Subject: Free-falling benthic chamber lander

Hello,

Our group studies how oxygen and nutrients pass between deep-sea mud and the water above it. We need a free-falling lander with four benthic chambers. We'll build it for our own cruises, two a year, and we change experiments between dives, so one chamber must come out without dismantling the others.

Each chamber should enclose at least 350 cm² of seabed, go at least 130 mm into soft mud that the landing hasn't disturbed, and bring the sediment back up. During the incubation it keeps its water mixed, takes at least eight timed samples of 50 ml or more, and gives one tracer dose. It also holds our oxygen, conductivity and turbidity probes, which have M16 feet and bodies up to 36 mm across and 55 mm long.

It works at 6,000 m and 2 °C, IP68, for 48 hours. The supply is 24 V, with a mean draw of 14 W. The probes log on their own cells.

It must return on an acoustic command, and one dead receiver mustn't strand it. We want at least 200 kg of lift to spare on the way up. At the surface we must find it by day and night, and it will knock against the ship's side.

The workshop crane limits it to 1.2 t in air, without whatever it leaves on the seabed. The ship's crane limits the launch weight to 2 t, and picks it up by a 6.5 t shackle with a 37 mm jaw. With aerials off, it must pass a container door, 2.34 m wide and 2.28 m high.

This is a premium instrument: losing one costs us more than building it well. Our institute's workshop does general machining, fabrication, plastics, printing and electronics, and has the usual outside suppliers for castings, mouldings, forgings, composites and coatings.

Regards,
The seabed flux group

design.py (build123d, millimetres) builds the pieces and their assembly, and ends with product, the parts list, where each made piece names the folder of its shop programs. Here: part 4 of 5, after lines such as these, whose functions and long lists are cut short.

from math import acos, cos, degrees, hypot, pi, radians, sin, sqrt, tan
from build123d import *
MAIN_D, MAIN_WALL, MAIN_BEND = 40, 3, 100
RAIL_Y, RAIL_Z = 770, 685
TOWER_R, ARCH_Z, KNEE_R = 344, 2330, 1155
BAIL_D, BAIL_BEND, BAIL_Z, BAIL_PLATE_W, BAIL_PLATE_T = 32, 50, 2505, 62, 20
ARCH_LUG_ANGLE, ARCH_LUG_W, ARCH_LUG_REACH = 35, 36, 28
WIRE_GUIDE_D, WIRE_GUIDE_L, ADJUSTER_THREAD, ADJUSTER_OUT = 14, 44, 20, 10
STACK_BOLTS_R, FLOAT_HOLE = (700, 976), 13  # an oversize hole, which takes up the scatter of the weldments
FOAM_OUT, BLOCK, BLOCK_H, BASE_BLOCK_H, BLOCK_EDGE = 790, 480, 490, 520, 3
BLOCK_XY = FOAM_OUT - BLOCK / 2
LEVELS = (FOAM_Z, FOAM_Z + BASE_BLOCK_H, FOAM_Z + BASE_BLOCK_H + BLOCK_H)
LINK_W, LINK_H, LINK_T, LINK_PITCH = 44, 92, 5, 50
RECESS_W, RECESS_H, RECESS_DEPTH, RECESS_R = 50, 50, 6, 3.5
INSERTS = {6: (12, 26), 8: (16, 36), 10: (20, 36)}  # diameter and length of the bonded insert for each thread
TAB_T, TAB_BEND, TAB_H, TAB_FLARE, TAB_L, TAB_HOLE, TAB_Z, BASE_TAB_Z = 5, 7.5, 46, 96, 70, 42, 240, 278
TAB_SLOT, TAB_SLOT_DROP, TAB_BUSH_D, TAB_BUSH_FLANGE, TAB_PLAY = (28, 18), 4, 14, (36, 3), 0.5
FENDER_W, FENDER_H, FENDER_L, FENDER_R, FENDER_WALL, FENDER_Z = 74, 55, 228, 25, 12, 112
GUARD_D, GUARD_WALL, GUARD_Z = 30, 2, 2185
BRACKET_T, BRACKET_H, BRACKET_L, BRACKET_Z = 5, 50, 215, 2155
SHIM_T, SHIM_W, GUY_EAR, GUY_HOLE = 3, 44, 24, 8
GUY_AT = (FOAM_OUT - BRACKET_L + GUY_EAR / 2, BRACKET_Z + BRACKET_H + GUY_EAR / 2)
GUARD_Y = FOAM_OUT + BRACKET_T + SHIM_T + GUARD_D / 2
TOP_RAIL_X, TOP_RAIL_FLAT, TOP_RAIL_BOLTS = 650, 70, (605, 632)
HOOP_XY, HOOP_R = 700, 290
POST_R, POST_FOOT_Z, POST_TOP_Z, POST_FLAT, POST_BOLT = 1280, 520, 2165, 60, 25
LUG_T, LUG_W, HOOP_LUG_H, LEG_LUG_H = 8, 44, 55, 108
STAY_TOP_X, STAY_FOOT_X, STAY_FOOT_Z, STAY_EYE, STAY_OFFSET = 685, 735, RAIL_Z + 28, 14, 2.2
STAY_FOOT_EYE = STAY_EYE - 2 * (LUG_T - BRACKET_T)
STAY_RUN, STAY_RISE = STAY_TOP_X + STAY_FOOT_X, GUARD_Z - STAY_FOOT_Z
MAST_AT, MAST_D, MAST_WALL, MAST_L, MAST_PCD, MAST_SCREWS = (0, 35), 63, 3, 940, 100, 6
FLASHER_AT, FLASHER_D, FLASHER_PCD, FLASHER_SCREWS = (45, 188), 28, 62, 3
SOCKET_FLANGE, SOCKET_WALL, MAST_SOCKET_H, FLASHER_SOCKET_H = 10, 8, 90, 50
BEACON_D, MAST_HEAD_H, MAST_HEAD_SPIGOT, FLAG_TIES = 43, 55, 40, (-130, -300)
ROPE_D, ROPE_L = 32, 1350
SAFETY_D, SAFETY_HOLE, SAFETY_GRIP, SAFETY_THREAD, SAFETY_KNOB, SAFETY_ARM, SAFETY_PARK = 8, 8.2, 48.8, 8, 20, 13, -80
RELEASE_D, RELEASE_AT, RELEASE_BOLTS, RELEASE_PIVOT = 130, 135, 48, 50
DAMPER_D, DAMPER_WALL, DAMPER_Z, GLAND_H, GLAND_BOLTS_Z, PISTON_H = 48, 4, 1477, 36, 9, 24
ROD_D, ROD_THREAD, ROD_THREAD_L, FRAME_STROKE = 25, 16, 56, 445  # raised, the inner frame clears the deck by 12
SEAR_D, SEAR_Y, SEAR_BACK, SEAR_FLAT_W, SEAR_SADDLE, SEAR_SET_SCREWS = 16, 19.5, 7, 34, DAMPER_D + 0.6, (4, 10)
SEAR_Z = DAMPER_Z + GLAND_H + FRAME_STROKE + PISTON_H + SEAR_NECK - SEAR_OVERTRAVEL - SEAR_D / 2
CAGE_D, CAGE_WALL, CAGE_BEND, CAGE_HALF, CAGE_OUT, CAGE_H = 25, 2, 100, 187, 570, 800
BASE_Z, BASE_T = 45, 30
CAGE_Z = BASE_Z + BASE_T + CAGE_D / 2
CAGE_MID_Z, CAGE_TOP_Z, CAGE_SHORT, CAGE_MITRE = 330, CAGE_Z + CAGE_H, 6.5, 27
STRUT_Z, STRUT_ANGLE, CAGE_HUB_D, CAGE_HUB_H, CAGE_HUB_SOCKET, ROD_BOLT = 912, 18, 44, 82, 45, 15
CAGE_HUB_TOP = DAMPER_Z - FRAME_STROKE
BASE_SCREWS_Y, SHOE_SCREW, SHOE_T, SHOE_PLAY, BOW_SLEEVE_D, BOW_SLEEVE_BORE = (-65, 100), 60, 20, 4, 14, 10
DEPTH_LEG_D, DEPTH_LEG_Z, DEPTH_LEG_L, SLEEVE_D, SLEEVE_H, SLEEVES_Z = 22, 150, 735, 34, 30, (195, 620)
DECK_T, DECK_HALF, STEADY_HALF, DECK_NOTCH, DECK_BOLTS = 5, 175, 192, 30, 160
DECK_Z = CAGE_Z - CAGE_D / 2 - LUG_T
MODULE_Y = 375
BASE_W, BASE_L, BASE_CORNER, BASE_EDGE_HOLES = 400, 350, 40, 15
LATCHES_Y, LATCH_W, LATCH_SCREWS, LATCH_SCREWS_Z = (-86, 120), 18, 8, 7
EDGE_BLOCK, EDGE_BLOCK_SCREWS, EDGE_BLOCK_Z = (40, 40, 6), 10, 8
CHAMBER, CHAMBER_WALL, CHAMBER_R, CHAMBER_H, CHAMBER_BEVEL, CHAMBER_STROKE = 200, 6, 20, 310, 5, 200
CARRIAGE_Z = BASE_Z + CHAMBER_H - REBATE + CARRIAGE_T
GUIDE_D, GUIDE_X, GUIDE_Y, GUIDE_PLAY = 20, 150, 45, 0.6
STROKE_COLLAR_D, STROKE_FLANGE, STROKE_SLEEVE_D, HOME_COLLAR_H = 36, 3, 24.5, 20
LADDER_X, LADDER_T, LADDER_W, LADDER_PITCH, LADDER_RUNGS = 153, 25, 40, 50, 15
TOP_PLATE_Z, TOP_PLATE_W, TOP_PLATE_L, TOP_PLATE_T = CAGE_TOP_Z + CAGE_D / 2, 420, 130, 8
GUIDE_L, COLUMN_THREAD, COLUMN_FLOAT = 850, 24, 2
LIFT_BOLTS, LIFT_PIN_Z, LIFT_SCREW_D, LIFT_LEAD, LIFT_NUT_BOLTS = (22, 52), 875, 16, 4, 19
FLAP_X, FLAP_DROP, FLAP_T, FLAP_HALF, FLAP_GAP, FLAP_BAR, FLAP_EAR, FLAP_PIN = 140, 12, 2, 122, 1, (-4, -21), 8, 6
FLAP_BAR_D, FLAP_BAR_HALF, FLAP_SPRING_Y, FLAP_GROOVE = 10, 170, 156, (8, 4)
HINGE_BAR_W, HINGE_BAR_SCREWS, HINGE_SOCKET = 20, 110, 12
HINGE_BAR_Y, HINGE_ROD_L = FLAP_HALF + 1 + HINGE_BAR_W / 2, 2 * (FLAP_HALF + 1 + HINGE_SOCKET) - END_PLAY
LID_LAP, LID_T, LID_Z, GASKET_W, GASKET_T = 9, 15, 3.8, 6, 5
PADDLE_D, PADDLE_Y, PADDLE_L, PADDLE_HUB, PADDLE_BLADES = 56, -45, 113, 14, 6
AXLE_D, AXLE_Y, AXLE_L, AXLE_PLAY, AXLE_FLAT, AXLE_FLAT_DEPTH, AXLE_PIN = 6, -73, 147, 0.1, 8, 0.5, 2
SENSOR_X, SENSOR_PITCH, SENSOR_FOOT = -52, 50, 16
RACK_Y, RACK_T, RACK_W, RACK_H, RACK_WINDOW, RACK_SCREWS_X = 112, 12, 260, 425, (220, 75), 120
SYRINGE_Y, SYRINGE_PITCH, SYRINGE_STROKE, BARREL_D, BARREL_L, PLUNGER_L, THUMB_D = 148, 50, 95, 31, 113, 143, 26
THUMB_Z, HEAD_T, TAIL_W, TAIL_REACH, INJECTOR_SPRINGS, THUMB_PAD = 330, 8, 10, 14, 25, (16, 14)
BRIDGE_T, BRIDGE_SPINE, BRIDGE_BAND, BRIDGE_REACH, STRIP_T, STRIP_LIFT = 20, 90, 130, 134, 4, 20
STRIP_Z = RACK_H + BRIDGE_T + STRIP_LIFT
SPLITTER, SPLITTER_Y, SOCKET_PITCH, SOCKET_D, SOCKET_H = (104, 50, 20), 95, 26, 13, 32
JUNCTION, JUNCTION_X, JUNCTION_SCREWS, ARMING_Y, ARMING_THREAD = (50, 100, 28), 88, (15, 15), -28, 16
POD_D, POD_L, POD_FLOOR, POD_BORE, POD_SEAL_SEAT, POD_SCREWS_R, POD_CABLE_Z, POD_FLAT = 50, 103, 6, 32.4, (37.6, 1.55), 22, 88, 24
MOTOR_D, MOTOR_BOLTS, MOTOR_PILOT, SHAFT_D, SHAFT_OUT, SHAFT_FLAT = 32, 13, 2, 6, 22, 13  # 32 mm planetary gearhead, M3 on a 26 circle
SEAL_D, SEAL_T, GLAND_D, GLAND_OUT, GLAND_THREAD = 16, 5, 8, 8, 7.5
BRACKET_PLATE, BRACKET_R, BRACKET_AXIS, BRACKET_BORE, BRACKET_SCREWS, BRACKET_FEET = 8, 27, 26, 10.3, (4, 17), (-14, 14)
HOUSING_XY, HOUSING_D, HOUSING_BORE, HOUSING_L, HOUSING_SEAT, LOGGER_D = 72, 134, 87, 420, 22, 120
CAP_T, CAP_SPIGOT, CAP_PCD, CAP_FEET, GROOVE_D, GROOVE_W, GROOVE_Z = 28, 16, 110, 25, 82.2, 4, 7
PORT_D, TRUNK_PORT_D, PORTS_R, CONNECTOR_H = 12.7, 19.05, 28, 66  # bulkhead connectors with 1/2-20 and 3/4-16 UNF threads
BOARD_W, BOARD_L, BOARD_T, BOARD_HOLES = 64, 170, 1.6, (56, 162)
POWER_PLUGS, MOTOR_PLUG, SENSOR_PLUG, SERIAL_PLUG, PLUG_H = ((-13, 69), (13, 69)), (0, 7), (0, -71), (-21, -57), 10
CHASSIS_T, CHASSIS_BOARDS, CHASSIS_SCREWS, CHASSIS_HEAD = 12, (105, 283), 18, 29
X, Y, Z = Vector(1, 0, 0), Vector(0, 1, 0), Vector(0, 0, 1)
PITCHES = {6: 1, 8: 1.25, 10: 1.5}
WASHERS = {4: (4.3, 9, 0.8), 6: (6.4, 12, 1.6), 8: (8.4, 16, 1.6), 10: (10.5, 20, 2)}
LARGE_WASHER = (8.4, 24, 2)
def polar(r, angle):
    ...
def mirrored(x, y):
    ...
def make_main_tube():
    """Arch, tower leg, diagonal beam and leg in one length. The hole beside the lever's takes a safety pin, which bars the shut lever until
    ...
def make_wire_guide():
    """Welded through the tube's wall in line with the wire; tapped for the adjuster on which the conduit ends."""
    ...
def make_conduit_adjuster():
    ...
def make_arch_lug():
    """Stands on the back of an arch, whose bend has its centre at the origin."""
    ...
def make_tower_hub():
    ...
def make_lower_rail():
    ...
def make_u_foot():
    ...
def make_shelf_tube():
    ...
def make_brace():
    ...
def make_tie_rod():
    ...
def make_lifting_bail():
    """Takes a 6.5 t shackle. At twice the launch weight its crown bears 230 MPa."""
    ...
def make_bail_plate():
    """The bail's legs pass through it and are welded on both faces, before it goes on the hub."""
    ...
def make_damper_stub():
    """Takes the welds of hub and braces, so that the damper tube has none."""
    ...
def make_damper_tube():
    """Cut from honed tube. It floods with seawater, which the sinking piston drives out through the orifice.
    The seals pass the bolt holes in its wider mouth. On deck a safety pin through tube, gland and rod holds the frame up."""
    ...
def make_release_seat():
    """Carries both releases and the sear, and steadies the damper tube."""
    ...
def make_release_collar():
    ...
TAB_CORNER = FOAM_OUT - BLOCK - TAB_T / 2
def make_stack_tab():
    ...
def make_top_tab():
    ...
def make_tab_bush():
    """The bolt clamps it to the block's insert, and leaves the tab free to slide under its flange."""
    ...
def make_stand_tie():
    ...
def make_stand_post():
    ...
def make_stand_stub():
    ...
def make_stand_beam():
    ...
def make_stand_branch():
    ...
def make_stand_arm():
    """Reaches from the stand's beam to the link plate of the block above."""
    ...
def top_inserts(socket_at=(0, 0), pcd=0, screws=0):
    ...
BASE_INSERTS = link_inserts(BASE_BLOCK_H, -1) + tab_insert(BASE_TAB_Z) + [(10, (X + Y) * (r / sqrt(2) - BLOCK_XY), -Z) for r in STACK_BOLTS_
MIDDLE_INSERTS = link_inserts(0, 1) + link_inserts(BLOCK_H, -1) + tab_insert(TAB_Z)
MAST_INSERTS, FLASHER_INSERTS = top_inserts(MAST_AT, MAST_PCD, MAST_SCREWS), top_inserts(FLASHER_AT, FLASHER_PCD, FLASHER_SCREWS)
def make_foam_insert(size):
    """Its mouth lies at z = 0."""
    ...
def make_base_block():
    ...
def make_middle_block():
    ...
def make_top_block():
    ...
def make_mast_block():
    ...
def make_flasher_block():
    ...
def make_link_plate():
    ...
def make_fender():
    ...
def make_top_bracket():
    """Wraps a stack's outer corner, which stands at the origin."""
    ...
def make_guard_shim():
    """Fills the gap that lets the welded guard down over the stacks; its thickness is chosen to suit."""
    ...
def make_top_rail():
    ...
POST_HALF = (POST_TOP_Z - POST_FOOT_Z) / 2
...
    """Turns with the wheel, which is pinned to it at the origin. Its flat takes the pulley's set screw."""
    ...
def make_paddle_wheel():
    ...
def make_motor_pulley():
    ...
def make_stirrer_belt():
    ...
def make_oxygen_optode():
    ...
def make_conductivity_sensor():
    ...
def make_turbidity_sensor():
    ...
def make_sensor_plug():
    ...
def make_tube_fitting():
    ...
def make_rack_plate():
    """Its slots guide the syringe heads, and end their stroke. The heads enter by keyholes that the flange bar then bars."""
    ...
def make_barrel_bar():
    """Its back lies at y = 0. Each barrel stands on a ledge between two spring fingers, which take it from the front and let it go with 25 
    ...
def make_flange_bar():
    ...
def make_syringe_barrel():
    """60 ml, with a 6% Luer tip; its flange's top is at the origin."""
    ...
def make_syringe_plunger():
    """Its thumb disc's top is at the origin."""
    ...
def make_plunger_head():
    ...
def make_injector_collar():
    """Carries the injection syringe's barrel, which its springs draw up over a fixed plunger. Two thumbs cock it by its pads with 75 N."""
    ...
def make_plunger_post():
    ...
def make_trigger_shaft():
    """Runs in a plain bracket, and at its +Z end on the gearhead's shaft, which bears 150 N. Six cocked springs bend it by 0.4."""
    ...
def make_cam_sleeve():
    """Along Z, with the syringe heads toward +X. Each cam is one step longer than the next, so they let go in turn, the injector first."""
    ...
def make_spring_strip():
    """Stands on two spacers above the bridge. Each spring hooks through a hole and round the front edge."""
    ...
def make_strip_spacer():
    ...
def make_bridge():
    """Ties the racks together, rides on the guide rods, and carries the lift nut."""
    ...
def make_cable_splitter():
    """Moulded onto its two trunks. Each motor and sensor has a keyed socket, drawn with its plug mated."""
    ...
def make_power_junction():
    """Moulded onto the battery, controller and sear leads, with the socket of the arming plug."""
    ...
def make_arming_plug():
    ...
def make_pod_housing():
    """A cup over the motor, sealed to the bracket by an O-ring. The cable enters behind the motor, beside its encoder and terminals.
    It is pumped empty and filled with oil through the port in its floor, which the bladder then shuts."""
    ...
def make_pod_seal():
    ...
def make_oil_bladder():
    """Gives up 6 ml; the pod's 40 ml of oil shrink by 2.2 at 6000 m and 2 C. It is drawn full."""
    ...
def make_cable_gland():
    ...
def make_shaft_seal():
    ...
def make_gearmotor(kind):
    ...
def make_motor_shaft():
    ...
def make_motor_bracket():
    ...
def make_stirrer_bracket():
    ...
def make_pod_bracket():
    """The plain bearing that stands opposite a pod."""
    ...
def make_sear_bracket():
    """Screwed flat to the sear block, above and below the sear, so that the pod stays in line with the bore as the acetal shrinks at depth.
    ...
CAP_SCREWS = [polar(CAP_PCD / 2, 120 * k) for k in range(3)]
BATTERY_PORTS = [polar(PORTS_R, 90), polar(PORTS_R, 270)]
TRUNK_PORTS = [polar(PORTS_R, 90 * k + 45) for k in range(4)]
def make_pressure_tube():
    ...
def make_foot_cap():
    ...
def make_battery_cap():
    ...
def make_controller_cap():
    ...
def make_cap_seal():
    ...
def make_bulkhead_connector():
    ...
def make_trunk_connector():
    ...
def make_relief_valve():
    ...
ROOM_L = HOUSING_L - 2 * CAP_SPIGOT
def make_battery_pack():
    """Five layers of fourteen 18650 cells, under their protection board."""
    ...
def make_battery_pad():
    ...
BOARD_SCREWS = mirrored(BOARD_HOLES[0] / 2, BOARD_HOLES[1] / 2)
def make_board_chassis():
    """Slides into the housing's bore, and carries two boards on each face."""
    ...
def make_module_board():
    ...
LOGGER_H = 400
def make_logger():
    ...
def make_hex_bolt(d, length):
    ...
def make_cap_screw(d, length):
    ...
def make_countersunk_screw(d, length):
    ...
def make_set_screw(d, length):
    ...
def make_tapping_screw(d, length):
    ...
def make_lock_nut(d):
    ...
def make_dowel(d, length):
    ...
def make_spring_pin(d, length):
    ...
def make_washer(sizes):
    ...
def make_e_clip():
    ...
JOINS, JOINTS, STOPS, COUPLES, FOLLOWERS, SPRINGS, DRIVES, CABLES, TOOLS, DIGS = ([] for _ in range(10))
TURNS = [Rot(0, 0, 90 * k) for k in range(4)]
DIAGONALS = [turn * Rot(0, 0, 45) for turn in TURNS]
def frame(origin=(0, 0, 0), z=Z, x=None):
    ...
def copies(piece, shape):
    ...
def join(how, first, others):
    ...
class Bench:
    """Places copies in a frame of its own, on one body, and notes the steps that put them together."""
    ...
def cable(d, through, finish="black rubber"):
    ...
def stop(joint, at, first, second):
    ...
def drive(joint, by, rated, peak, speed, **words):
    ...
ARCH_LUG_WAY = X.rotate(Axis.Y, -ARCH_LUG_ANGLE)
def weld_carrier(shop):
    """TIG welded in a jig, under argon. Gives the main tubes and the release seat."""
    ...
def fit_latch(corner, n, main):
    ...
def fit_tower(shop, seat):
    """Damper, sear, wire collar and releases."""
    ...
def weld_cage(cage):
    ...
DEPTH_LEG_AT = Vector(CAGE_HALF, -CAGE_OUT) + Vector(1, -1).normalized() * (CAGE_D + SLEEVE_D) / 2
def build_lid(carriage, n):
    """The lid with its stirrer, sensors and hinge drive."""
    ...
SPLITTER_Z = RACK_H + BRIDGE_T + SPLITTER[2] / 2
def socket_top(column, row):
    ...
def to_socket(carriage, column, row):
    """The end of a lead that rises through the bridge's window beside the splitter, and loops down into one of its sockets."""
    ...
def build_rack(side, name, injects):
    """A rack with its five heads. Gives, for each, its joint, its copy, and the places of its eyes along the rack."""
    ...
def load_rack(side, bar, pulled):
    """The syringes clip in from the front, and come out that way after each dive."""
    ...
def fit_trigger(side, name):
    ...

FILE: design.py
def build_module(arm, n):
    """One chamber module, stacked on its base plate and raised into an arm of the cage."""
    base, body = arm.aside(), f"chamber {n}"
    base.fit("Base plate", Pos(0, 0, BASE_Z))
    base.fit_all("Guide rod", [Pos(*at, BASE_Z + BASE_T) for at in mirrored(GUIDE_X, GUIDE_Y)], Z, 10)
    base.fit_all("Ladder", [frame((x - LADDER_T / 2, 0, BASE_Z + BASE_T + GUIDE_L / 2), X, Z) for x in (-LADDER_X, LADDER_X)], Z, 10)
    base.screw("Screw M8x35", [(*at, BASE_Z + BASE_T / 2) for at in COLUMN_SCREWS], -Z, 8)
    collars = base.fit_all("Stroke collar", [Pos(*at, BASE_Z + BASE_T) for at in mirrored(GUIDE_X, GUIDE_Y)], Z, GUIDE_L)
    seats = [Vector(*at, BASE_Z + BASE_T + STROKE_FLANGE) for at in mirrored(GUIDE_X, GUIDE_Y)]
    for seat, spring in zip(seats, base.fit_all("Lift spring", [Pos(seat) for seat in seats], Z, GUIDE_L)):
        SPRINGS.append({"copy": spring, "from": [base.body, base.point(seat)], "to": [body, base.point(seat + Z * LIFT_SPRING[4])]})

    carriage = base.aside().at(Pos(0, 0, CARRIAGE_Z), body)
    roof = carriage.fit("Carriage")
    chamber = carriage.fit("Chamber", Pos(0, 0, BASE_Z - CARRIAGE_Z), -Z, 20)
    join("glue", roof, chamber)
    carriage.fit_all("Tube fitting", [Pos(*at, 0) for at in FITTINGS], Z, 12)
    build_lid(carriage, n)
    sides = {f"{n}a": carriage, f"{n}b": carriage.at(TURNS[2])}
    racks = {name: build_rack(side, name, side is carriage) for name, side in sides.items()}
    top = RACK_H + BRIDGE_T
    bridge = carriage.fit("Bridge", Pos(0, 0, RACK_H), Z, 20)
    for name, side in sides.items():
        for joint, _, eyes in racks[name][1]:
            for x in eyes:
                spring = side.fit("Syringe spring" if len(eyes) == 1 else "Injector spring", Pos(x, -SYRINGE_Y, THUMB_Z + HEAD_T), Z, 115)
                SPRINGS.append({"copy": spring, "from": [joint, side.point((x, -SYRINGE_Y, THUMB_Z + HEAD_T))], "to": [body, side.point((x, -SYRINGE_Y, STRIP_Z))]})
        side.fit_all("Strip spacer", [Pos(*at, top) for at in RACK_SCREWS if at[1] < 0], Z, 10)
        side.fit("Spring strip", Pos(0, 0, STRIP_Z), Z, 10)
        side.screw("Screw M6x60", [(*at, STRIP_Z + STRIP_T) for at in RACK_SCREWS if at[1] < 0], Z)
        load_rack(side, *racks[name])
    # A long open tube lets in the water that replaces each sample.
    coil = [(x, RACK_Y + 6, z) for x, z in ((-30, 30), (60, 14), (92, 30), (92, 54), (60, 66), (-60, 66), (-92, 54), (-92, 30), (-70, 12), (40, 8))]
    cable(3, carriage.along([(*INLET, 16), (*INLET, 26), *coil], Z), "white plastic")
    carriage.fit("Cable splitter", Pos(0, SPLITTER_Y, top), Z, 10)
    carriage.screw("Screw M6x35", [(x, SPLITTER_Y, top + SPLITTER[2]) for x in (-SOCKET_PITCH, SOCKET_PITCH)], Z)
    rotor = f"lift screw {n}"
    nut, screw = carriage.step([carriage.place("Lift nut", Pos(0, 0, top)), arm.place("Lift screw", Pos(0, 0, LIFT_PIN_Z), rotor)], Z, 230)
    carriage.screw("Screw M6x25", [(x, 0, top + 10) for x in (-LIFT_NUT_BOLTS, LIFT_NUT_BOLTS)], Z)
    base.mount(carriage, f"carriage {n}", Z, 895)
    for turn in TURNS[::2]:
        guide = base.at(turn * Pos(GUIDE_X, GUIDE_Y, CARRIAGE_Z + top) * TURNS[1])
        home = guide.fit("Home collar", way=Z, travel=130)
        guide.screw("Set screw M6x8", [(GUIDE_D / 2 + 8, 0, HOME_COLLAR_H / 2)], X)

    doors, bars = base.aside().at(Pos(0, 0, BASE_Z - FLAP_DROP)), []
    doors.fit("Hinge bar", Pos(0, HINGE_BAR_Y, FLAP_DROP))
    for letter, turn in zip("ab", TURNS[::2]):
        side, joint = doors.at(turn * Pos(FLAP_X, 0, 0)), f"flap {n}{letter}"
        way = Y if letter == "b" else -Y
        side.fit("Hinge rod", frame((0, -HINGE_ROD_L / 2, 0), Y), way, 15)
        leaf = side.aside().at(body=joint)
        flap = leaf.fit("Flap")
        join("weld", flap, leaf.fit("Flap bar", frame((FLAP_BAR[0], 0, FLAP_BAR[1]), Y), Y, FLAP_BAR_HALF + FLAP_HALF + 5))
        side.mount(leaf, f"flap leaf {n}{letter}", way, 320)
        side.joint(joint, "hinge", (0, 0, 0), -Y, [0, 90])
        FOLLOWERS.append({"joint": joint, "between": [flap, chamber], "toward": -1})
        DIGS.append(flap)
        bars.append(joint)
    doors.fit("Hinge bar", TURNS[2] * Pos(0, HINGE_BAR_Y, FLAP_DROP), -Y, 50)
    base.mount(doors, f"flaps {n}", -Z, 20)
    base.screw("Screw M6x40", [(*at, BASE_Z - 2 * FLAP_DROP) for at in mirrored(HINGE_BAR_SCREWS, HINGE_BAR_Y)], -Z)
    for y in (-FLAP_SPRING_Y, FLAP_SPRING_Y):
        x = FLAP_SPRING[4] / 2
        spring = doors.place("Flap spring", frame((-x, y, FLAP_BAR[1]), X))
        base.step([spring], -Z, 20)
        SPRINGS.append({"copy": spring, "from": [bars[1], doors.point((-x, y, FLAP_BAR[1]))], "to": [bars[0], doors.point((x, y, FLAP_BAR[1]))]})
    edge = base.at(frame((0, -BASE_L / 2, BASE_Z + EDGE_BLOCK_Z), -Y, X))
    edge.fit("Edge block", way=Z, travel=10)
    edge.screw("Screw M4x16", [(x, 0, EDGE_BLOCK[2]) for x in (-EDGE_BLOCK_SCREWS, EDGE_BLOCK_SCREWS)], Z)
    arm.mount(base, f"module {n}", -Z, 885)
    for way, turn in ((1, TURNS[0]), (-1, TURNS[2])):
        arm.fit_all("Bolt M8x50", [Pos(way * CAGE_HALF, y, CAGE_Z + CAGE_D / 2) for y in BASE_SCREWS_Y], [55 * Z, 60 * way * X])
        arm.fit_all("Toggle latch", [Pos(way * BASE_W / 2, y, BASE_Z) * turn for y in LATCHES_Y], way * X, 20)
        arm.screw("Screw M4x12", [(way * (BASE_W / 2 + 2), y + dy, BASE_Z + LATCH_SCREWS_Z) for y in LATCHES_Y for dy in (-LATCH_SCREWS, LATCH_SCREWS)], way * X)
    deck_top = TOP_PLATE_Z + TOP_PLATE_T
    motor = arm.step([arm.place("Lift motor", Pos(0, 0, deck_top)), arm.place("Lift motor shaft", Pos(0, 0, LIFT_PIN_Z), rotor)], Z, 55)
    arm.screw("Screw M6x16", [(*at, deck_top + 8) for at in mirrored(*LIFT_BOLTS)], Z)
    join("press", arm.fit("Spring pin 4x24", frame((0, -12, LIFT_PIN_Z), Y), -Y, 30, rotor), [motor[1], screw])
    arm.joint(body, "slide", (0, 0, CARRIAGE_Z + RACK_H), Z, [-CHAMBER_STROKE, 0])
    stop(body, -CHAMBER_STROKE, roof, collars[0])
    stop(body, 0, bridge, home)
    arm.joint(rotor, "hinge", (0, 0, LIFT_PIN_Z), Z)
    COUPLES.append({"follows": rotor, "drive": body, "ratio": -360 / LIFT_LEAD, "between": [screw, nut], "unit": True})
    drive(body, motor, 1200, 2000, 5)
    TOOLS.append({"on": chamber, "at": arm.point((0, CHAMBER / 2, BASE_Z + CHAMBER_H / 2)), "payload_kg": 14})
    DIGS.append(chamber)

    riding, near, far = arm.at(Pos(0, 0, CARRIAGE_Z), body), socket_top(2, 0), socket_top(2, 1)
    cable(5, fit_trigger(riding, f"{n}a") + riding.along([(95, -85, RACK_H + 12), (70, -45, top + 20), (40, 15, near.Z - 5), near + (0, -18, 18), near], Z, -Z))
    cable(5, fit_trigger(riding.at(TURNS[2]), f"{n}b") + to_socket(riding, 0, 1))
    cable(7, arm.along([(-70, 0, deck_top + 127), (-62, 10, deck_top + 200), (-25, 60, deck_top + 255), (8, 102, deck_top + 195)], Z, -Z) + riding.along([far + Z * 40, far]))
    return riding


def build_housings(cage):
    """Two batteries, the controller and the logger. Gives the ports of each as (x, y, z)."""
    ports, deck = [], cage.aside().at(Pos(0, 0, DECK_Z))
    deck.fit("Housing deck", Pos(0, 0, -DECK_T))
    for k, (kind, middle) in enumerate(HOUSINGS):
        stand = deck.at(Pos(*middle, 0))
        if kind == "Logger":
            stand.fit("Logger", way=Z, travel=600)
            ports.append([stand.point((*at, LOGGER_H + CONNECTOR_H)) for at in TRUNK_PORTS])
        else:
            can = stand.aside().at(Pos(0, 0, CAP_T))
            can.fit("Pressure tube")
            for piece, place in (("Foot cap", Location()), (f"{kind} cap", Pos(0, 0, HOUSING_L) * Rot(180, 0, 0))):
                cap = can.aside().at(place)
                lid = cap.fit(piece)
                cap.fit("Cap seal", Pos(0, 0, GROOVE_Z + GROOVE_W / 2), Z, 12)
                if piece == "Foot cap":
                    can.mount(cap, f"foot cap {k + 1}", -Z, 20)
                    if kind == "Battery":
                        can.fit("Battery pack", Pos(0, 0, CAP_SPIGOT), Z, HOUSING_L)
                else:
                    holes = BATTERY_PORTS if kind == "Battery" else [(0, 0)]
                    cap.fit_all("Bulkhead connector", [frame((*at, -CAP_T), -Z, X) for at in holes], -Z, 20)
                    if kind == "Controller":
                        cap.fit_all("Trunk connector", [frame((*at, -CAP_T), -Z, (-at[1], at[0], 0)) for at in TRUNK_PORTS], -Z, 20)
                        holes = TRUNK_PORTS + holes
                        fit_boards(Bench(can.base, can.body, cap.steps))
                    else:
                        cap.fit("Relief valve", frame((0, 0, -CAP_T), -Z, X), -Z, 20)
                        join("glue", lid, cap.fit("Battery pad", Pos(0, 0, CAP_SPIGOT), Z, 15))
                    ports.append([cap.point((*at, -CAP_T - CONNECTOR_H)) for at in holes])
                    for at in holes if kind == "Battery" else ():
                        cable(4, cap.along([(*at, 18 - CAP_T), (*at, CAP_SPIGOT + 7)]), "red plastic")
                    can.mount(cap, f"top cap {k + 1}", Z, HOUSING_L)
                can.at(place).screw("Screw M6x35", [(*at, 7 - CAP_T) for at in CAP_SCREWS], -Z)
            stand.mount(can, f"housing {k + 1}", Z, 600)
        stand.screw("Bolt M8x16", [(0, y, -DECK_T) for y in (-CAP_FEET, CAP_FEET)], -Z)
    cage.mount(deck, "housings", -Z, 640)
    cage.screw("Bolt M8x12", [(*polar(DECK_BOLTS, 90 * k), DECK_Z - DECK_T) for k in range(4)], -Z)
    return ports


def fit_boards(can):
    chassis = can.at(frame((0, 0, CAP_SPIGOT), -Y, X))
    chassis.fit("Board chassis", way=-Y, travel=10)
    chassis.screw("Screw M6x40", [(x, ROOM_L - CHASSIS_HEAD, 0) for x in (-CHASSIS_SCREWS, CHASSIS_SCREWS)], -Y, 6)
    for turn in (Location(), Rot(0, 180, 0)):
        chassis.at(turn).fit_all("Module board", [Pos(0, y, CHASSIS_T / 2) for y in CHASSIS_BOARDS], Z, 10)
    holes, face = [(x, y + middle) for middle in CHASSIS_BOARDS for x, y in BOARD_SCREWS], CHASSIS_T / 2 + BOARD_T
    chassis.screw("Screw M3x20", [(*at, face) for at in holes], Z)
    chassis.fit_all("Lock nut M3", [frame((*at, -face), -Z) for at in holes], -Z, 8)
    for turn in (Location(), Rot(0, 180, 0)):
        wire_boards(chassis.at(turn), face, sear=turn != Location())


def wire_boards(side, face, sear):
    """The harness on one face of the chassis. The middle port carries the supply, the serial lines and the sear's lead."""
    end, high = ROOM_L + CAP_SPIGOT + CAP_T - 18, face + PLUG_H + 12
    port = lambda k: [(TRUNK_PORTS[k][0], y, TRUNK_PORTS[k][1]) for y in (end, ROOM_L - 2)]
    plug = lambda at, middle: [(at[0], at[1] + middle + dy, z) for dy, z in ((16, high), (3, high - 4), (0, face + PLUG_H))]
    lower, upper = CHASSIS_BOARDS
    for k, middle, x in ((0, upper, 21), (1, lower, -21)):
        run = [(x, ROOM_L - 30, high - 3), (x, middle + 60, high - 2)]
        cable(4, side.along(port(k) + run + plug(MOTOR_PLUG, middle), -Y, -Z), "blue plastic")
        cable(2, side.along([(a + x / 7, b, c) for a, b, c in port(k) + run] + [(x, middle - 30, high)] + plug(SENSOR_PLUG, middle), -Y, -Z), "grey plastic")
    cable(3, side.along([(0, end, 3), (0, ROOM_L - 2, 3), (-3, ROOM_L - 11, 16)] + plug(POWER_PLUGS[0], upper)[1:], -Y, -Z), "red plastic")
    onward = plug(POWER_PLUGS[1], upper)[::-1]
    cable(3, side.along([onward[0], *[(x, 2 * onward[0][1] - y, z) for x, y, z in onward[1:]], (11, upper, high + 5), (8, upper - 75, high + 5)] + plug(POWER_PLUGS[0], lower), Z, -Z), "red plastic")
    serial = [(-2, end, 0), (-2, ROOM_L - 2, 2), (-8, ROOM_L - 12, 17), (-22, upper + 55, high - 3), (-22, upper - 10, high - 2)]
    cable(2, side.along(serial + plug(SERIAL_PLUG, upper), -Y, -Z), "grey plastic")
    cable(2, side.along(serial + [(-22, upper - 90, high - 1), (-22, lower - 10, high - 2)] + plug(SERIAL_PLUG, lower), -Y, -Z), "grey plastic")
    if sear:
        cable(3, side.along([(3, end, 0), (3, ROOM_L - 2, 1), (3, ROOM_L - 13, 17), (0, upper + 60, high + 6)] + plug((MOTOR_PLUG[0], MOTOR_PLUG[1] + 9), upper), -Y, -Z), "blue plastic")


def lay_trunks(cage, carriages, ports, sear_lead):
    first, controller, second, logger = ports
    rise = lambda p, dz: (p[0], p[1], p[2] + dz)
    for k, riding in enumerate(carriages):
        for x, port in zip((-SYRINGE_PITCH / 2, SYRINGE_PITCH / 2)[::1 if k in (0, 1) else -1], (controller[(1, 0, 3, 2)[k]], logger[(2, 3, 0, 1)[k]])):
            last = riding.along([(x, 235, SPLITTER_Z - 32), (x, 175, SPLITTER_Z), (x, SPLITTER_Y + SPLITTER[1] / 2, SPLITTER_Z)], Z - Y * 0.7, -Y)
            cable(12 if port in controller else 9, cage.along([port, rise(port, 35)]) + last)
    a, b = first[0], second[1]
    cable(9, cage.along([a, ((a[0] + b[0]) / 2, (a[1] + b[1]) / 2, a[2] + 110), b], Z, -Z))
    # The arming plug stands on a module's top plate, in the open between two stacks.
    box = cage.at(TURNS[2] * Pos(JUNCTION_X, -MODULE_Y, TOP_PLATE_Z + TOP_PLATE_T))
    box.fit("Power junction", way=Z, travel=10)
    box.screw("Screw M6x35", [(*at, JUNCTION[2]) for at in mirrored(*JUNCTION_SCREWS)[:2]], Z)
    box.fit("Arming plug", Pos(0, ARMING_Y, JUNCTION[2]), Z, 20)
    inlet = lambda x: box.along([(x - 30, 190, 40), (x - 5, 110, 28), (x, JUNCTION[1] / 2, JUNCTION[2] / 2)], Z - 2 * Y, -Y)
    for port, x in ((controller[4], 14), (first[1], -14)):
        cable(9, cage.along([port, rise(port, 60)]) + inlet(x))
    tower = cage.at(body="carrier frame").along([(SEAR_BRACKET_X + BRACKET_PLATE + POD_CABLE_Z, SEAR_Y + 75, SEAR_Z - 30), (135, 105, 1780), (40, 130, 1500)], -Z)
    cable(5, sear_lead + tower + box.along([(-30, 170, 180), (0, 95, 45), (0, JUNCTION[1] / 2, JUNCTION[2] / 2)], -Z, -Y))


def stack_foam(shop):
    colours = {0: (None, "Yellow middle block", "Red top block"), 1: ("Base block", "Red middle block", "Mast block"), 3: ("Base block", "Red middle block", "Flasher block")}
    colours[2] = colours[0]
    inserts = {"Base block": BASE_INSERTS, "Red top block": top_inserts(), "Mast block": MAST_INSERTS, "Flasher block": FLASHER_INSERTS}
    for k, turn in enumerate(TURNS):
        corner, faces = shop.at(turn), ((X, Y), (Y, X))
        middle = Vector(BLOCK_XY, BLOCK_XY, 0)
        for level, (piece, z) in enumerate(zip(colours[k], LEVELS)):
            if not piece:
                continue
            bench = corner.aside().at(Pos(BLOCK_XY, BLOCK_XY, z))
            block = bench.fit(piece)
            for size, mouth, out in inserts.get(piece, MIDDLE_INSERTS):
                join("glue", block, bench.fit(f"Foam insert M{size}", frame(mouth, out), out, INSERTS[size][1] + 5))
            corner.mount(bench, f"block {k + 1}{'abc'[level]}", X + Y + Z, 60)
            tab = corner.at(frame((TAB_CORNER + TAB_HOLE, FOAM_OUT - BLOCK, z + (TAB_Z if level else BASE_TAB_Z)), -Y))
            tab.fit("Tab bush", way=Z, travel=10)
            tab.screw("Bolt M10x30", [(0, 0, TAB_T + TAB_PLAY + TAB_BUSH_FLANGE[1])], Z)
            if not level:
                shop.at(DIAGONALS[k]).screw("Bolt M10x70", [(r, 0, RAIL_Z - MAIN_D / 2) for r in STACK_BOLTS_R], -Z, 10)
            for out, across in faces if level else ():
                seat = middle + out * (BLOCK / 2 - RECESS_DEPTH) + Z * z
                corner.fit("Link plate", frame(seat, out, Z), out, 10)
                corner.screw("Bolt M10x30", [seat + out * LINK_T + Z * dz for dz in (-LINK_PITCH / 2, LINK_PITCH / 2)], out)
                if (k, level) != (2, 2):
                    foot = out * FOAM_OUT + across * (FOAM_OUT - BLOCK_EDGE - FENDER_W / 2) + Z * (z + FENDER_Z)
                    join("glue", block, corner.fit("Fender", frame(foot, Z, out.cross(Z)), out, 10))
        corner.fit("Top bracket", Pos(FOAM_OUT, FOAM_OUT, BRACKET_Z), X + Y, 20)


def fit_guard(shop):
    guard = shop.aside()
    rails = guard.fit_all("Top rail", [turn * frame((0, -GUARD_Y, GUARD_Z), Y, X) for turn in TURNS])
    for k, turn in enumerate(TURNS):
        hoop = guard.at(turn).fit("Guard hoop", Pos(HOOP_XY, HOOP_XY, GUARD_Z), X + Y, 30)
        join("weld", hoop, [rails[(k + 1) % 4], rails[(k + 2) % 4]])
        join("weld", hoop, guard.at(DIAGONALS[k]).fit("Hoop lug", frame((LUG_R, 0, GUARD_Z - GUARD_D / 2 - HOOP_LUG_H + POST_BOLT), X, -Y), -Z, 20))
    shop.mount(guard, "guard", Z, 110)
    slope = Vector(-STAY_RUN, 0, STAY_RISE)
    for turn, diagonal in zip(TURNS, DIAGONALS):
        side, face = shop.at(turn), FOAM_OUT + BRACKET_T
        side.fit_all("Guard shim", [frame((0, -face, GUARD_Z), -Y, way * X) for way in (-1, 1)], -Z, 60)
        bolts = [Vector(way * x, -face - SHIM_T - 2 * GUARD_WALL, GUARD_Z) for way in (-1, 1) for x in TOP_RAIL_BOLTS]
        side.fit_all("Large washer", [frame(at, -Y) for at in bolts], -Y, 12)
        side.screw("Bolt M8x40", [at - Y * LARGE_WASHER[2] for at in bolts], -Y)
        stays = [side.fit("Stay", frame((way * STAY_FOOT_X, -face - STAY_EYE / 2, STAY_FOOT_Z), way * Y, (way * slope.X, 0, slope.Z)), -Y, 40) for way in (1, -1)]
        side.screw("Bolt M8x40", [(x, -face - STAY_EYE, GUARD_Z) for x in (-STAY_TOP_X, STAY_TOP_X)], -Y)
        side.screw("Bolt M8x16", [(x, -FOAM_OUT - LUG_T - STAY_FOOT_EYE, STAY_FOOT_Z) for x in (-STAY_FOOT_X, STAY_FOOT_X)], -Y)
        crossing = (0, -face - STAY_EYE / 2, STAY_FOOT_Z + STAY_RISE * STAY_FOOT_X / STAY_RUN)
        join("tie", side.fit("Stay binding", frame(crossing, -Y, X), in_place="wound"), stays)
        corner = shop.at(diagonal)
        eye = Vector(TOWER_R - MAIN_BEND, 0, ARCH_Z - MAIN_BEND) + ARCH_LUG_WAY * (MAIN_BEND + MAIN_D / 2 + ARCH_LUG_REACH)
        for way, (out, across) in zip((-1, 1), ((X, Y), (Y, X))):  # two guys keep each stack from leaning out
            ear = out * (FOAM_OUT + BRACKET_T / 2) + across * GUY_AT[0] + Z * GUY_AT[1]
            cable(3, corner.along([eye + X * 3, eye + (16, way * 8, -2)], way * Y, X + way * Y / 4) + side.along([ear - out * 30 - across * 14 + Z * 8, ear], None, out), "stainless steel")
        corner.fit("Guard post", frame((POST_R, 0, POST_FOOT_Z + POST_HALF), X, Z), X, 30)
        corner.screw("Bolt M8x12", [(POST_R + GUARD_WALL, 0, z) for z in (POST_FOOT_Z + POST_BOLT, POST_TOP_Z - POST_BOLT)], X)


def fit_beacons(shop):
    for k, name, at, d, pcd, screws, height in ((1, "Mast", MAST_AT, MAST_D, MAST_PCD, MAST_SCREWS, MAST_SOCKET_H), (3, "Flasher", FLASHER_AT, FLASHER_D, FLASHER_PCD, FLASHER_SCREWS, FLASHER_SOCKET_H)):
        top = shop.at(TURNS[k] * Pos(BLOCK_XY + at[0], BLOCK_XY + at[1], LEVELS[2] + BLOCK_H))
        top.fit(f"{name} socket", way=Z, travel=10)
        top.screw("Screw M6x30", [(*polar(pcd / 2, 360 / screws * j), SOCKET_FLANGE) for j in range(screws)], Z)
        stem = top.fit(name, Pos(0, 0, SOCKET_FLANGE), Z, height)
        top.screw("Set screw M6x8", [(0, -d / 2 - 8, height - 15)], -Y)
        if name == "Mast":
            head = top.at(Pos(0, 0, SOCKET_FLANGE + MAST_L))
            hoist = head.at(Rot(0, 0, -90) * Pos(0, 0, -25))
            flag = hoist.fit("Flag", way=Y, travel=30)
            for z in FLAG_TIES:
                tie = hoist.fit("Flag tie", Pos(0, 0, z), in_place="tied")
                join("sew", flag, tie)
                join("tie", tie, stem)
            join("glue", stem, head.fit("Mast head", way=Z, travel=50))
            head.fit("Radio beacon", Pos(0, 0, -20), Z, 80)
            head.screw("Set screw M6x8", [(0, -BEACON_D / 2 - 8, MAST_HEAD_H - 15)], -Y)
    eye, r = shop.at(DIAGONALS[1] * Pos(0, 0, BAIL_Z + BAIL_BEND)), (BAIL_D + ROPE_D) / 2 + 1
    hitch = [(0, r, 0), *[(0, *polar(r, -45 * k)) for k in (1, 2, 3)], (0, -r, 0), (0, -r + 4, 90), (0, -ROPE_D / 3, 220)]
    cable(ROPE_D, eye.along([(0, 0, ROPE_L), (0, 0, 420), (0, ROPE_D / 3, 220), (0, r - 4, 90), *hitch]), "#0e5a50 plastic")


def build_lander():
    shop = Bench(Location(), "carrier frame", [])
    mains, seat = weld_carrier(shop)
    piston, gland, sear_lead = fit_tower(shop, seat)
    cage = shop.aside().at(body="inner frame")
    hub = weld_cage(cage)
    shop.joint("inner frame", "slide", (0, 0, DAMPER_Z), Z, [0, FRAME_STROKE], holds_by="load")  # raised, it hangs on the sear
    stop("inner frame", 0, piston, gland)
    stop("inner frame", FRAME_STROKE, hub, gland)
    carriages = [build_module(cage.at(turn * Pos(0, -MODULE_Y, 0)), k + 1) for k, turn in enumerate(TURNS)]
    lay_trunks(cage, carriages, build_housings(cage), sear_lead)
    for turn in TURNS:
        arm = cage.at(turn)
        post = arm.at(Pos(CAGE_HALF, CAGE_HALF, CAGE_TOP_Z))
        post.fit("Guide shoe", Pos(0, 0, -CAGE_D / 2 - SHOE_T), [-10 * Z, 200 * (X + Y)])
        post.screw("Bolt M8x40", [(SHOE_SCREW, 0, CAGE_D / 2), (0, SHOE_SCREW, CAGE_D / 2)], Z)
        arm.fit("Depth leg", frame(DEPTH_LEG_AT + Z * DEPTH_LEG_Z, X, Z), Z, 520)
        arm.screw("Bolt M6x12", [DEPTH_LEG_AT + (0, -DEPTH_LEG_D / 2 - 12, z + SLEEVE_H / 2) for z in SLEEVES_Z], -Y)
    shop.mount(cage, "instrument frame", -Z, 700)
    hanging = shop.at(Pos(0, 0, CAGE_HUB_TOP - ROD_BOLT), "inner frame")
    hanging.fit("Bolt M10x60", frame((CAGE_HUB_D / 2, 0, 0), X), [70 * X, 200 * Z, 900 * X])
    hanging.fit("Lock nut M10", frame((-CAGE_HUB_D / 2, 0, 0), -X), -X, 20)
    for k, diagonal in enumerate(DIAGONALS):
        fit_latch(shop.at(diagonal), k + 1, mains[k])
    stack_foam(shop)
    fit_guard(shop)
    fit_beacons(shop)
    return shop.steps


# ======== Materials and bought parts

# Frames, plates and pressure housings are grade 2. Damper rod, sear and paddle axles are grade 5, Ti-6Al-4V
TITANIUM, PVC, ACETAL, NYLON = ("titanium grade 2", "#838280 metal"), ("PVC", "#33363a plastic"), ("acetal (POM)", "black plastic"), ("PA12", "#55585c plastic")
YELLOW, RED = "#e0b010 paint", "#c83c28 paint"
STANDARDS = {"Bolt": "ISO4017", "Screw": "ISO4762", "Countersunk screw": "ISO10642", "Set screw": "ISO4026", "Tapping screw": "TAPPING", "Lock nut": "ISO10511", "Dowel": "ISO2338", "Washer": "ISO7089"}


def made(stock, *names, **words):
    return {name: {"folder": name.lower().replace(" ", "_"), "material": stock[0], "finish": stock[1], **words} for name in names}


def foam(folder, paint):
    # The blocks are rigid syntactic foam for 6000 m, glass microspheres in epoxy at 0.6 g/cm3, with bonded inserts for all bolts.
    return {"folder": folder, "material": "foam", "finish": paint}


def bought(name, material, finish, grams, threads=()):
    return {"bought": name, "material": material, "finish": finish, "grams": grams, **({"threads": list(threads)} if threads else {})}


def thread(male, d, pitch, start, end):
    return {"male": male, "d": d, "pitch": pitch, "from": list(start), "to": list(end)}

def gearmotor(piece, name, grams):
    holes = [thread(False, 3, 0.5, (x, 0, 0), (x, 0, 6)) for x in (-MOTOR_BOLTS, MOTOR_BOLTS)]
    return {piece: bought(name, "stainless steel 316", "stainless steel", grams, holes), f"{piece} shaft": bought(name, "stainless steel 316", "stainless steel", 9)}


def foam_insert(size, grams):
    return bought(f"bonded threaded insert M{size} x {INSERTS[size][1]}", "stainless steel 316", "stainless steel", grams, [thread(False, size, PITCHES[size], (0, 0, 0), (0, 0, -INSERTS[size][1]))])


def sensor_unit(name, finish, grams):
    return bought(name, "titanium grade 2", finish, grams, [thread(True, SENSOR_FOOT, 1, (0, 0, LID_T - 2), (0, 0, LID_T + 12))])


RELEASE = "acoustic release, 6000 m, 2500 kg, self-powered, with motor and encoder"
LIFT_MOTOR = "oil-filled worm gear motor 24 V 40 W, 75 rpm, 3 N m, suppressed, with encoder, 6000 m"
LIFT_SET = "lead screw Tr16x4 with flanged nut"
SYRINGE = "syringe 60 ml, Luer tip"

if __name__ == "__main__":
    order = build_lander()
    assembly = Compound(children=[
        *copies("Tower hub", make_tower_hub()),  # Tower hub
        *copies("Bail plate", make_bail_plate()),  # Bail plate
        *copies("Damper stub", make_damper_stub()),  # Damper stub
        *copies("Damper tube", make_damper_tube()),  # Damper tube
        *copies("Release collar", make_release_collar()),  # Release collar
        *copies("Brace", make_brace()),  # Brace
        *copies("Tie rod", make_tie_rod()),  # Tie rod
        *copies("Shelf tube", make_shelf_tube()),  # Shelf tube
        *copies("Main tube", make_main_tube()),  # Main tube
        *copies("Release seat", make_release_seat()),  # Release seat
        *copies("Lifting bail", make_lifting_bail()),  # Lifting bail
        *copies("Lower rail", make_lower_rail()),  # Lower rail
        *copies("Stay lug", make_stay_lug()),  # Stay lug
        *copies("U foot", make_u_foot()),  # U foot
        *copies("Leg lug", make_leg_lug()),  # Leg lug
        *copies("Cheek", make_cheek()),  # Cheek
        *copies("Arch lug", make_arch_lug()),  # Arch lug
        *copies("Wire guide", make_wire_guide()),  # Wire guide
        *copies("Top tab", make_top_tab()),  # Top tab
        *copies("Stack tab", make_stack_tab()),  # Stack tab
        *copies("Stand post", make_stand_post()),  # Stand post
        *copies("Stand tie", make_stand_tie()),  # Stand tie
        *copies("Stand beam", make_stand_beam()),  # Stand beam
        *copies("Stand branch", make_stand_branch()),  # Stand branch
        *copies("Stand stub", make_stand_stub()),  # Stand stub
        *copies("Stand arm", make_stand_arm()),  # Stand arm
        *copies("Safety pin", make_safety_pin()),  # Safety pin
        *copies("Thumb nut", make_thumb_nut()),  # Thumb nut
        *copies("Sear block", make_sear_block()),  # Sear block
        *copies("Screw M4x25", make_cap_screw(4, 25)),  # Screw M4x25
        *copies("Sear strap", make_sear_strap()),  # Sear strap
        *copies("Screw M6x70", make_cap_screw(6, 70)),  # Screw M6x70
        *copies("Pod housing", make_pod_housing()),  # Pod housing
        *copies("Shaft seal", make_shaft_seal()),  # Shaft seal
        *copies("Sear motor", make_gearmotor("Sear")),  # Sear motor
        *copies("Sear motor shaft", make_motor_shaft()),  # Sear motor shaft
        *copies("Sear bracket", make_sear_bracket()),  # Sear bracket
        *copies("Sealing screw M3x12", make_countersunk_screw(3, 12)),  # Sealing screw M3x12
        *copies("Pod seal", make_pod_seal()),  # Pod seal
        *copies("Countersunk screw M3x16", make_countersunk_screw(3, 16)),  # Countersunk screw M3x16
        *copies("Cable gland", make_cable_gland()),  # Cable gland
        *copies("Oil bladder", make_oil_bladder()),  # Oil bladder
        *copies("Sear", make_sear()),  # Sear
        *copies("Set screw M4x5", make_set_screw(4, 5)),  # Set screw M4x5
        *copies("Wire collar", make_wire_collar()),  # Wire collar
        *copies("Sling arm", make_sling_arm()),  # Sling arm
        *copies("Collar liner", make_collar_liner()),  # Collar liner
        *copies("Stop ring", make_stop_ring()),  # Stop ring
        *copies("Set screw M6x8", make_set_screw(6, 8)),  # Set screw M6x8
        *copies("Damper rod", make_damper_rod()),  # Damper rod
        *copies("Damper piston", make_damper_piston()),  # Damper piston
        *copies("Damper seal", make_damper_seal()),  # Damper seal
        *copies("Sear nut", make_sear_nut()),  # Sear nut
        *copies("Damper gland", make_damper_gland()),  # Damper gland
        *copies("Rod seal", make_rod_seal()),  # Rod seal
        *copies("Bolt M6x10", make_hex_bolt(6, 10)),  # Bolt M6x10
        *copies("Acoustic release", make_release_body()),  # Acoustic release
        *copies("Release hook", make_release_hook()),  # Release hook
        *copies("Release transducer", make_release_transducer()),  # Release transducer
        *copies("Cage post", make_cage_post()),  # Cage post
        *copies("Cage rung", make_cage_rung()),  # Cage rung
        *copies("Deck lug", make_deck_lug()),  # Deck lug
        *copies("Housing deck", make_housing_deck()),  # Housing deck
        *copies("Housing steady", make_housing_steady()),  # Housing steady
        *copies("Cage cross rail", make_cage_cross_rail()),  # Cage cross rail
        *copies("Cage bow", make_cage_bow()),  # Cage bow
        *copies("Bow sleeve", make_bow_sleeve()),  # Bow sleeve
        *copies("Cage side rail", make_cage_side_rail()),  # Cage side rail
        *copies("Tie eye", make_tie_eye()),  # Tie eye
        *copies("Guard pin", make_guard_pin()),  # Guard pin
        *copies("Leg sleeve", make_leg_sleeve()),  # Leg sleeve
        *copies("Top plate", make_top_plate()),  # Top plate
        *copies("Cage strut", make_cage_strut()),  # Cage strut
        *copies("Cage hub", make_cage_hub()),  # Cage hub
        *copies("Base plate", make_base_plate()),  # Base plate
        *copies("Guide rod", make_guide_rod()),  # Guide rod
        *copies("Ladder", make_ladder()),  # Ladder
        *copies("Washer M8", make_washer(WASHERS[8])),  # Washer M8
        *copies("Screw M8x35", make_cap_screw(8, 35)),  # Screw M8x35
        *copies("Stroke collar", make_stroke_collar()),  # Stroke collar
        *copies("Lift spring", make_lift_spring()),  # Lift spring
        *copies("Home collar", make_home_collar()),  # Home collar
        *copies("Carriage", make_carriage()),  # Carriage
        *copies("Chamber", make_chamber()),  # Chamber
        *copies("Tube fitting", make_tube_fitting()),  # Tube fitting
        *copies("Lid", make_lid()),  # Lid
        *copies("Lid gasket", make_lid_gasket()),  # Lid gasket
        *copies("Belt well", make_belt_well()),  # Belt well
        *copies("Well seal", make_well_seal()),  # Well seal
        *copies("Well cap", make_well_cap()),  # Well cap
        *copies("Axle seal", make_shaft_seal()),  # Axle seal
        *copies("Stirrer motor", make_gearmotor("Stirrer")),  # Stirrer motor
        *copies("Stirrer motor shaft", make_motor_shaft()),  # Stirrer motor shaft
        *copies("Stirrer bracket", make_stirrer_bracket()),  # Stirrer bracket
        *copies("Drive arm", make_drive_arm()),  # Drive arm
        *copies("Motor pulley", make_motor_pulley()),  # Motor pulley
        *copies("Set screw M4x10", make_set_screw(4, 10)),  # Set screw M4x10
        *copies("Washer M4", make_washer(WASHERS[4])),  # Washer M4
        *copies("Lid motor", make_gearmotor("Lid")),  # Lid motor
        *copies("Lid motor shaft", make_motor_shaft()),  # Lid motor shaft
        *copies("Motor bracket", make_motor_bracket()),  # Motor bracket
        *copies("Pod bracket", make_pod_bracket()),  # Pod bracket
        *copies("Idle arm", make_idle_arm()),  # Idle arm
        *copies("Dowel 10x16", make_dowel(10, 16)),  # Dowel 10x16
        *copies("Paddle wheel", make_paddle_wheel()),  # Paddle wheel
        *copies("Paddle axle", make_paddle_axle()),  # Paddle axle
        *copies("Spring pin 2x14", make_spring_pin(AXLE_PIN, PADDLE_HUB)),  # Spring pin 2x14
        *copies("Paddle hanger", make_paddle_hanger()),  # Paddle hanger
        *copies("Stirrer belt", make_stirrer_belt()),  # Stirrer belt
        *copies("Turbidity sensor", make_turbidity_sensor()),  # Turbidity sensor
        *copies("Sensor plug", make_sensor_plug()),  # Sensor plug
        *copies("Oxygen optode", make_oxygen_optode()),  # Oxygen optode
        *copies("Conductivity sensor", make_conductivity_sensor()),  # Conductivity sensor
        *copies("Rack plate", make_rack_plate()),  # Rack plate
        *copies("Plunger head", make_plunger_head()),  # Plunger head
        *copies("Injector collar", make_injector_collar()),  # Injector collar
        *copies("Barrel bar", make_barrel_bar()),  # Barrel bar
        *copies("Flange bar", make_flange_bar()),  # Flange bar
        *copies("Screw M6x25", make_cap_screw(6, 25)),  # Screw M6x25
        *copies("Screw M6x40", make_cap_screw(6, 40)),  # Screw M6x40
        *copies("Bridge", make_bridge()),  # Bridge
        *copies("Syringe spring", make_syringe_spring()),  # Syringe spring
        *copies("Injector spring", make_injector_spring()),  # Injector spring
        *copies("Strip spacer", make_strip_spacer()),  # Strip spacer
        *copies("Spring strip", make_spring_strip()),  # Spring strip
        *copies("Screw M6x60", make_cap_screw(6, 60)),  # Screw M6x60
        *copies("Syringe barrel", make_syringe_barrel()),  # Syringe barrel
        *copies("Syringe plunger", make_syringe_plunger()),  # Syringe plunger
        *copies("Plunger post", make_plunger_post()),  # Plunger post
        *copies("Tapping screw 5.5x19", make_tapping_screw(5.5, 19)),  # Tapping screw 5.5x19
        *copies("Cable splitter", make_cable_splitter()),  # Cable splitter
        *copies("Screw M6x35", make_cap_screw(6, 35)),  # Screw M6x35
        *copies("Lift nut", make_lift_nut()),  # Lift nut
        *copies("Lift screw", make_lift_screw()),  # Lift screw
        *copies("Hinge bar", make_hinge_bar()),  # Hinge bar
        *copies("Hinge rod", make_hinge_rod()),  # Hinge rod
        *copies("Flap", make_flap()),  # Flap
        *copies("Flap bar", make_flap_bar()),  # Flap bar
        *copies("Flap spring", make_flap_spring()),  # Flap spring
        *copies("Edge block", make_edge_block()),  # Edge block
        *copies("Screw M4x16", make_cap_screw(4, 16)),  # Screw M4x16
        *copies("Toggle latch", make_toggle_latch()),  # Toggle latch
        *copies("Screw M4x12", make_cap_screw(4, 12)),  # Screw M4x12
        *copies("Bolt M8x50", make_hex_bolt(8, 50)),  # Bolt M8x50
        *copies("Bolt M8x25", make_hex_bolt(8, 25)),  # Bolt M8x25
        *copies("Lift motor", make_lift_motor()),  # Lift motor
        *copies("Lift motor shaft", make_lift_shaft()),  # Lift motor shaft
        *copies("Screw M6x16", make_cap_screw(6, 16)),  # Screw M6x16
        *copies("Spring pin 4x24", make_spring_pin(4, 24)),  # Spring pin 4x24
        *copies("Trigger motor", make_gearmotor("Trigger")),  # Trigger motor
        *copies("Trigger motor shaft", make_motor_shaft()),  # Trigger motor shaft
        *copies("Trigger shaft", make_trigger_shaft()),  # Trigger shaft
        *copies("Cam sleeve", make_cam_sleeve()),  # Cam sleeve
        *copies("Set screw M4x8", make_set_screw(4, 8)),  # Set screw M4x8
        *copies("Pressure tube", make_pressure_tube()),  # Pressure tube
        *copies("Foot cap", make_foot_cap()),  # Foot cap
        *copies("Cap seal", make_cap_seal()),  # Cap seal
        *copies("Battery pack", make_battery_pack()),  # Battery pack
        *copies("Battery cap", make_battery_cap()),  # Battery cap
        *copies("Bulkhead connector", make_bulkhead_connector()),  # Bulkhead connector
        *copies("Relief valve", make_relief_valve()),  # Relief valve
        *copies("Battery pad", make_battery_pad()),  # Battery pad
        *copies("Bolt M8x16", make_hex_bolt(8, 16)),  # Bolt M8x16
        *copies("Controller cap", make_controller_cap()),  # Controller cap
        *copies("Trunk connector", make_trunk_connector()),  # Trunk connector
        *copies("Board chassis", make_board_chassis()),  # Board chassis
        *copies("Washer M6", make_washer(WASHERS[6])),  # Washer M6
        *copies("Module board", make_module_board()),  # Module board
        *copies("Screw M3x20", make_cap_screw(3, 20)),  # Screw M3x20
        *copies("Lock nut M3", make_lock_nut(3)),  # Lock nut M3
        *copies("Logger", make_logger()),  # Logger
        *copies("Power junction", make_power_junction()),  # Power junction
        *copies("Arming plug", make_arming_plug()),  # Arming plug
        *copies("Guide shoe", make_guide_shoe()),  # Guide shoe
        *copies("Bolt M8x40", make_hex_bolt(8, 40)),  # Bolt M8x40
        *copies("Depth leg", make_depth_leg()),  # Depth leg
        *copies("Bolt M6x12", make_hex_bolt(6, 12)),  # Bolt M6x12
        *copies("Bolt M10x60", make_hex_bolt(10, 60)),  # Bolt M10x60
        *copies("Lock nut M10", make_lock_nut(10)),  # Lock nut M10
        *copies("Ballast hook", make_ballast_hook()),  # Ballast hook
        *copies("Lever strap", make_lever_strap()),  # Lever strap
        *copies("Lever spacer", make_lever_spacer()),  # Lever spacer
        *copies("Bolt M6x60", make_hex_bolt(6, 60)),  # Bolt M6x60
        *copies("Lock nut M6", make_lock_nut(6)),  # Lock nut M6
        *copies("Hook pin", make_hook_pin()),  # Hook pin
        *copies("Retaining clip", make_e_clip()),  # Retaining clip
        *copies("Lever pin", make_lever_pin()),  # Lever pin
        *copies("Conduit adjuster", make_conduit_adjuster()),  # Conduit adjuster
        *copies("Yellow middle block", make_middle_block()),  # Yellow middle block
        *copies("Foam insert M10", make_foam_insert(10)),  # Foam insert M10
        *copies("Foam insert M8", make_foam_insert(8)),  # Foam insert M8
        *copies("Foam insert M6", make_foam_insert(6)),  # Foam insert M6
        *copies("Tab bush", make_tab_bush()),  # Tab bush
        *copies("Bolt M10x30", make_hex_bolt(10, 30)),  # Bolt M10x30
        *copies("Link plate", make_link_plate()),  # Link plate
        *copies("Fender", make_fender()),  # Fender
        *copies("Red top block", make_top_block()),  # Red top block
        *copies("Top bracket", make_top_bracket()),  # Top bracket
        *copies("Base block", make_base_block()),  # Base block
        *copies("Washer M10", make_washer(WASHERS[10])),  # Washer M10
        *copies("Bolt M10x70", make_hex_bolt(10, 70)),  # Bolt M10x70
        *copies("Red middle block", make_middle_block()),  # Red middle block
        *copies("Mast block", make_mast_block()),  # Mast block
        *copies("Flasher block", make_flasher_block()),  # Flasher block
        *copies("Top rail", make_top_rail()),  # Top rail
        *copies("Guard hoop", make_guard_hoop()),  # Guard hoop
        *copies("Hoop lug", make_hoop_lug()),  # Hoop lug
        *copies("Guard shim", make_guard_shim()),  # Guard shim
        *copies("Large washer", make_washer(LARGE_WASHER)),  # Large washer
        *copies("Stay", make_stay()),  # Stay
        *copies("Stay binding", make_stay_binding()),  # Stay binding
        *copies("Guard post", make_guard_post()),  # Guard post
        *copies("Bolt M8x12", make_hex_bolt(8, 12)),  # Bolt M8x12
        *copies("Mast socket", make_mast_socket()),  # Mast socket
        *copies("Screw M6x30", make_cap_screw(6, 30)),  # Screw M6x30
        *copies("Mast", make_mast()),  # Mast
        *copies("Flag", make_flag()),  # Flag
        *copies("Flag tie", make_flag_tie()),  # Flag tie
        *copies("Mast head", make_mast_head()),  # Mast head
        *copies("Radio beacon", make_radio_beacon()),  # Radio beacon
        *copies("Flasher socket", make_flasher_socket()),  # Flasher socket
        *copies("Flasher", make_flasher()),  # Flasher
    ])

    every = lambda kind, value: {joint["name"]: value for joint in JOINTS if joint["name"].startswith(kind)}
    product = {
        "name": "Benthic chamber lander, free-falling underwater vehicle",
        "yearly": 2,
        "pieces": {
            **made(TITANIUM, "Main tube", "Tower hub", "Lower rail", "U foot", "Shelf tube", "Brace", "Tie rod", "Lifting bail", "Damper tube", "Release seat", "Release collar",
                   "Stack tab", "Top tab", "Stand tie", "Stand post", "Stand stub", "Stand beam", "Stand branch", "Stand arm", "Link plate", "Top bracket", "Top rail",
                   "Guard post", "Guard hoop", "Hoop lug", "Stay lug", "Leg lug", "Cheek", "Ballast hook", "Lever strap", "Hook pin", "Lever pin",
                   "Stop ring", "Cage post", "Cage rung", "Cage bow", "Bow sleeve", "Cage side rail", "Cage cross rail", "Guard pin", "Cage strut",
                   "Cage hub", "Tie eye", "Leg sleeve", "Depth leg", "Housing deck", "Housing steady", "Guide rod", "Top plate", "Flap", "Flap bar", "Hinge rod",
                   "Drive arm", "Idle arm", "Pressure tube", "Trigger shaft", "Spring strip", "Foot cap", "Battery cap", "Controller cap",
                   "Bail plate", "Damper stub", "Arch lug", "Wire guide", "Wire collar", "Sling arm", "Tab bush", "Guard shim", "Deck lug", "Home collar",
                   "Motor bracket", "Stirrer bracket", "Sear bracket"),
            **made(("titanium grade 5", TITANIUM[1]), "Paddle axle"),  # ground bar, 36 HRC, for the seal's lip
            **made(("titanium grade 5", TITANIUM[1]), "Damper rod", "Sear"),  # ground bar; they carry the inner frame in bending
            **made(PVC, "Base plate", "Ladder", "Carriage", "Rack plate", "Barrel bar", "Flange bar", "Bridge", "Mast head", "Belt well"),
            **made(ACETAL, "Mast socket", "Flasher socket", "Collar liner", "Sear block", "Sear strap", "Guide shoe", "Hinge bar", "Paddle hanger", "Well cap",
                   "Pod housing", "Pod bracket", "Strip spacer", "Board chassis"),
            **made(NYLON, "Paddle wheel", "Plunger head", "Injector collar", "Plunger post", "Cam sleeve"),
            "Base block": foam("base_block", YELLOW),
            "Yellow middle block": foam("middle_block", YELLOW),
            "Red middle block": foam("middle_block", RED),
            "Red top block": foam("top_block", RED),
            "Mast block": foam("mast_block", YELLOW),
            "Flasher block": foam("flasher_block", YELLOW),
            **made(("PVC", "#ff5014 paint"), "Mast"),
            **made(("PC", "#1f2226 plastic"), "Chamber"),
            **made(("PC", "clear"), "Lid"),
            **made(("acetal (POM)", "white plastic"), "Motor pulley", "Stroke collar", "Edge block"),
            **made(("phosphor bronze", "phosphor bronze"), "Damper gland", "Damper piston", "Sear nut", "Lever spacer"),
            **made(("stainless steel 304", "stainless steel"), "Syringe spring", "Injector spring", "Flap spring", "Lift spring"),
            **made(("rubber EPDM", "black rubber"), "Fender"),
            **made(("foam", "black rubber"), "Battery pad"),
            **made(("FR4", "green plastic"), "Module board"),
            **gearmotor("Lid motor", "self-locking planetary gear motor 32 mm, 24 V 15 W, 246:1, 3 N m, with a wrap-spring no-back brake that holds 4.5 N m at the output, suppressed, with encoder", 310),
            **gearmotor("Stirrer motor", "planetary gear motor 32 mm, 24 V 15 W, 18:1, suppressed, with Hall encoder", 260),
            **gearmotor("Trigger motor", "stepper planetary gear motor 32 mm, 24 V 0.5 A, 139:1, with encoder", 340),
            **gearmotor("Sear motor", "planetary gear motor 32 mm, 24 V 15 W, 913:1, heavy-duty gearhead 8 N m, suppressed, with encoder", 320),
            "Lift motor": bought(LIFT_MOTOR, "acetal (POM)", "#3c4250 plastic", 2900),
            "Lift motor shaft": bought(LIFT_MOTOR, "stainless steel 316", "stainless steel", 240),
            "Lift screw": bought(LIFT_SET, "stainless steel 316", "stainless steel", 370),
            "Lift nut": bought(LIFT_SET, "acetal (POM)", "white plastic", 32),
            "Acoustic release": bought(RELEASE, "stainless steel 316", "stainless steel", 24000, [thread(False, 8, 1.25, (0, y, 0), (0, y, 18)) for y in (-RELEASE_BOLTS, RELEASE_BOLTS)]),
            "Release transducer": bought(RELEASE, "PVC", "black rubber", 700),
            "Release hook": bought(RELEASE, "stainless steel 316", "stainless steel", 300),
            "Shaft seal": bought("rotary shaft seal 6x16x5", "rubber NBR", "black rubber", 2),
            "Axle seal": bought("rotary shaft seal 6x16x5, rubber-cased, with dust lip and 316 spring", "rubber NBR", "black rubber", 2),
            "Well seal": {"bought": "ORING 36x2", "material": "rubber NBR"},
            "Rod seal": bought("rod seal 25x33x6 with a metal case", "rubber NBR", "black rubber", 4),
            "Damper seal": {"bought": "ORING 35x3", "material": "rubber NBR"},
            "Lid gasket": bought("hollow D profile 6 x 5, wall 0.5, 40 Shore A, 680 long, vented", "rubber EPDM", "black rubber", 7),
            "Pod seal": {"bought": "ORING 33x2", "material": "rubber NBR"},
            "Sealing screw M3x12": bought("countersunk sealing screw M3x12 with an O-ring under its head", "stainless steel 316", "stainless steel", 0.8, [thread(True, 3, 0.5, (0, 0, -2), (0, 0, -12))]),
            "Oil bladder": bought("compensator bladder 6 ml on an M8 nipple with O-ring", "rubber NBR", "black rubber", 6, [thread(True, GLAND_D, 1.25, (0, 0, 0), (0, 0, -POD_FLOOR))]),
            "Safety pin": bought("shoulder pin 8 mm with knurled knob and M6 end", "stainless steel 316", "stainless steel", 43, [thread(True, 6, 1, (0, 0, -SAFETY_GRIP), (0, 0, -SAFETY_GRIP - SAFETY_THREAD))]),
            "Thumb nut": bought("knurled thumb nut M6 with nylon lock", "stainless steel 316", "stainless steel", 10, [thread(False, 6, 1, (0, 0, 0), (0, 0, 6))]),
            "Conduit adjuster": bought("control cable adjuster M8 with lock nut", "stainless steel 316", "stainless steel", 13, [thread(True, 8, 1.25, (0, 0, 0), (0, 0, -ADJUSTER_THREAD))]),
            "Toggle latch": bought("toggle latch with hook and locking wire", "stainless steel 316", "stainless steel", 45),
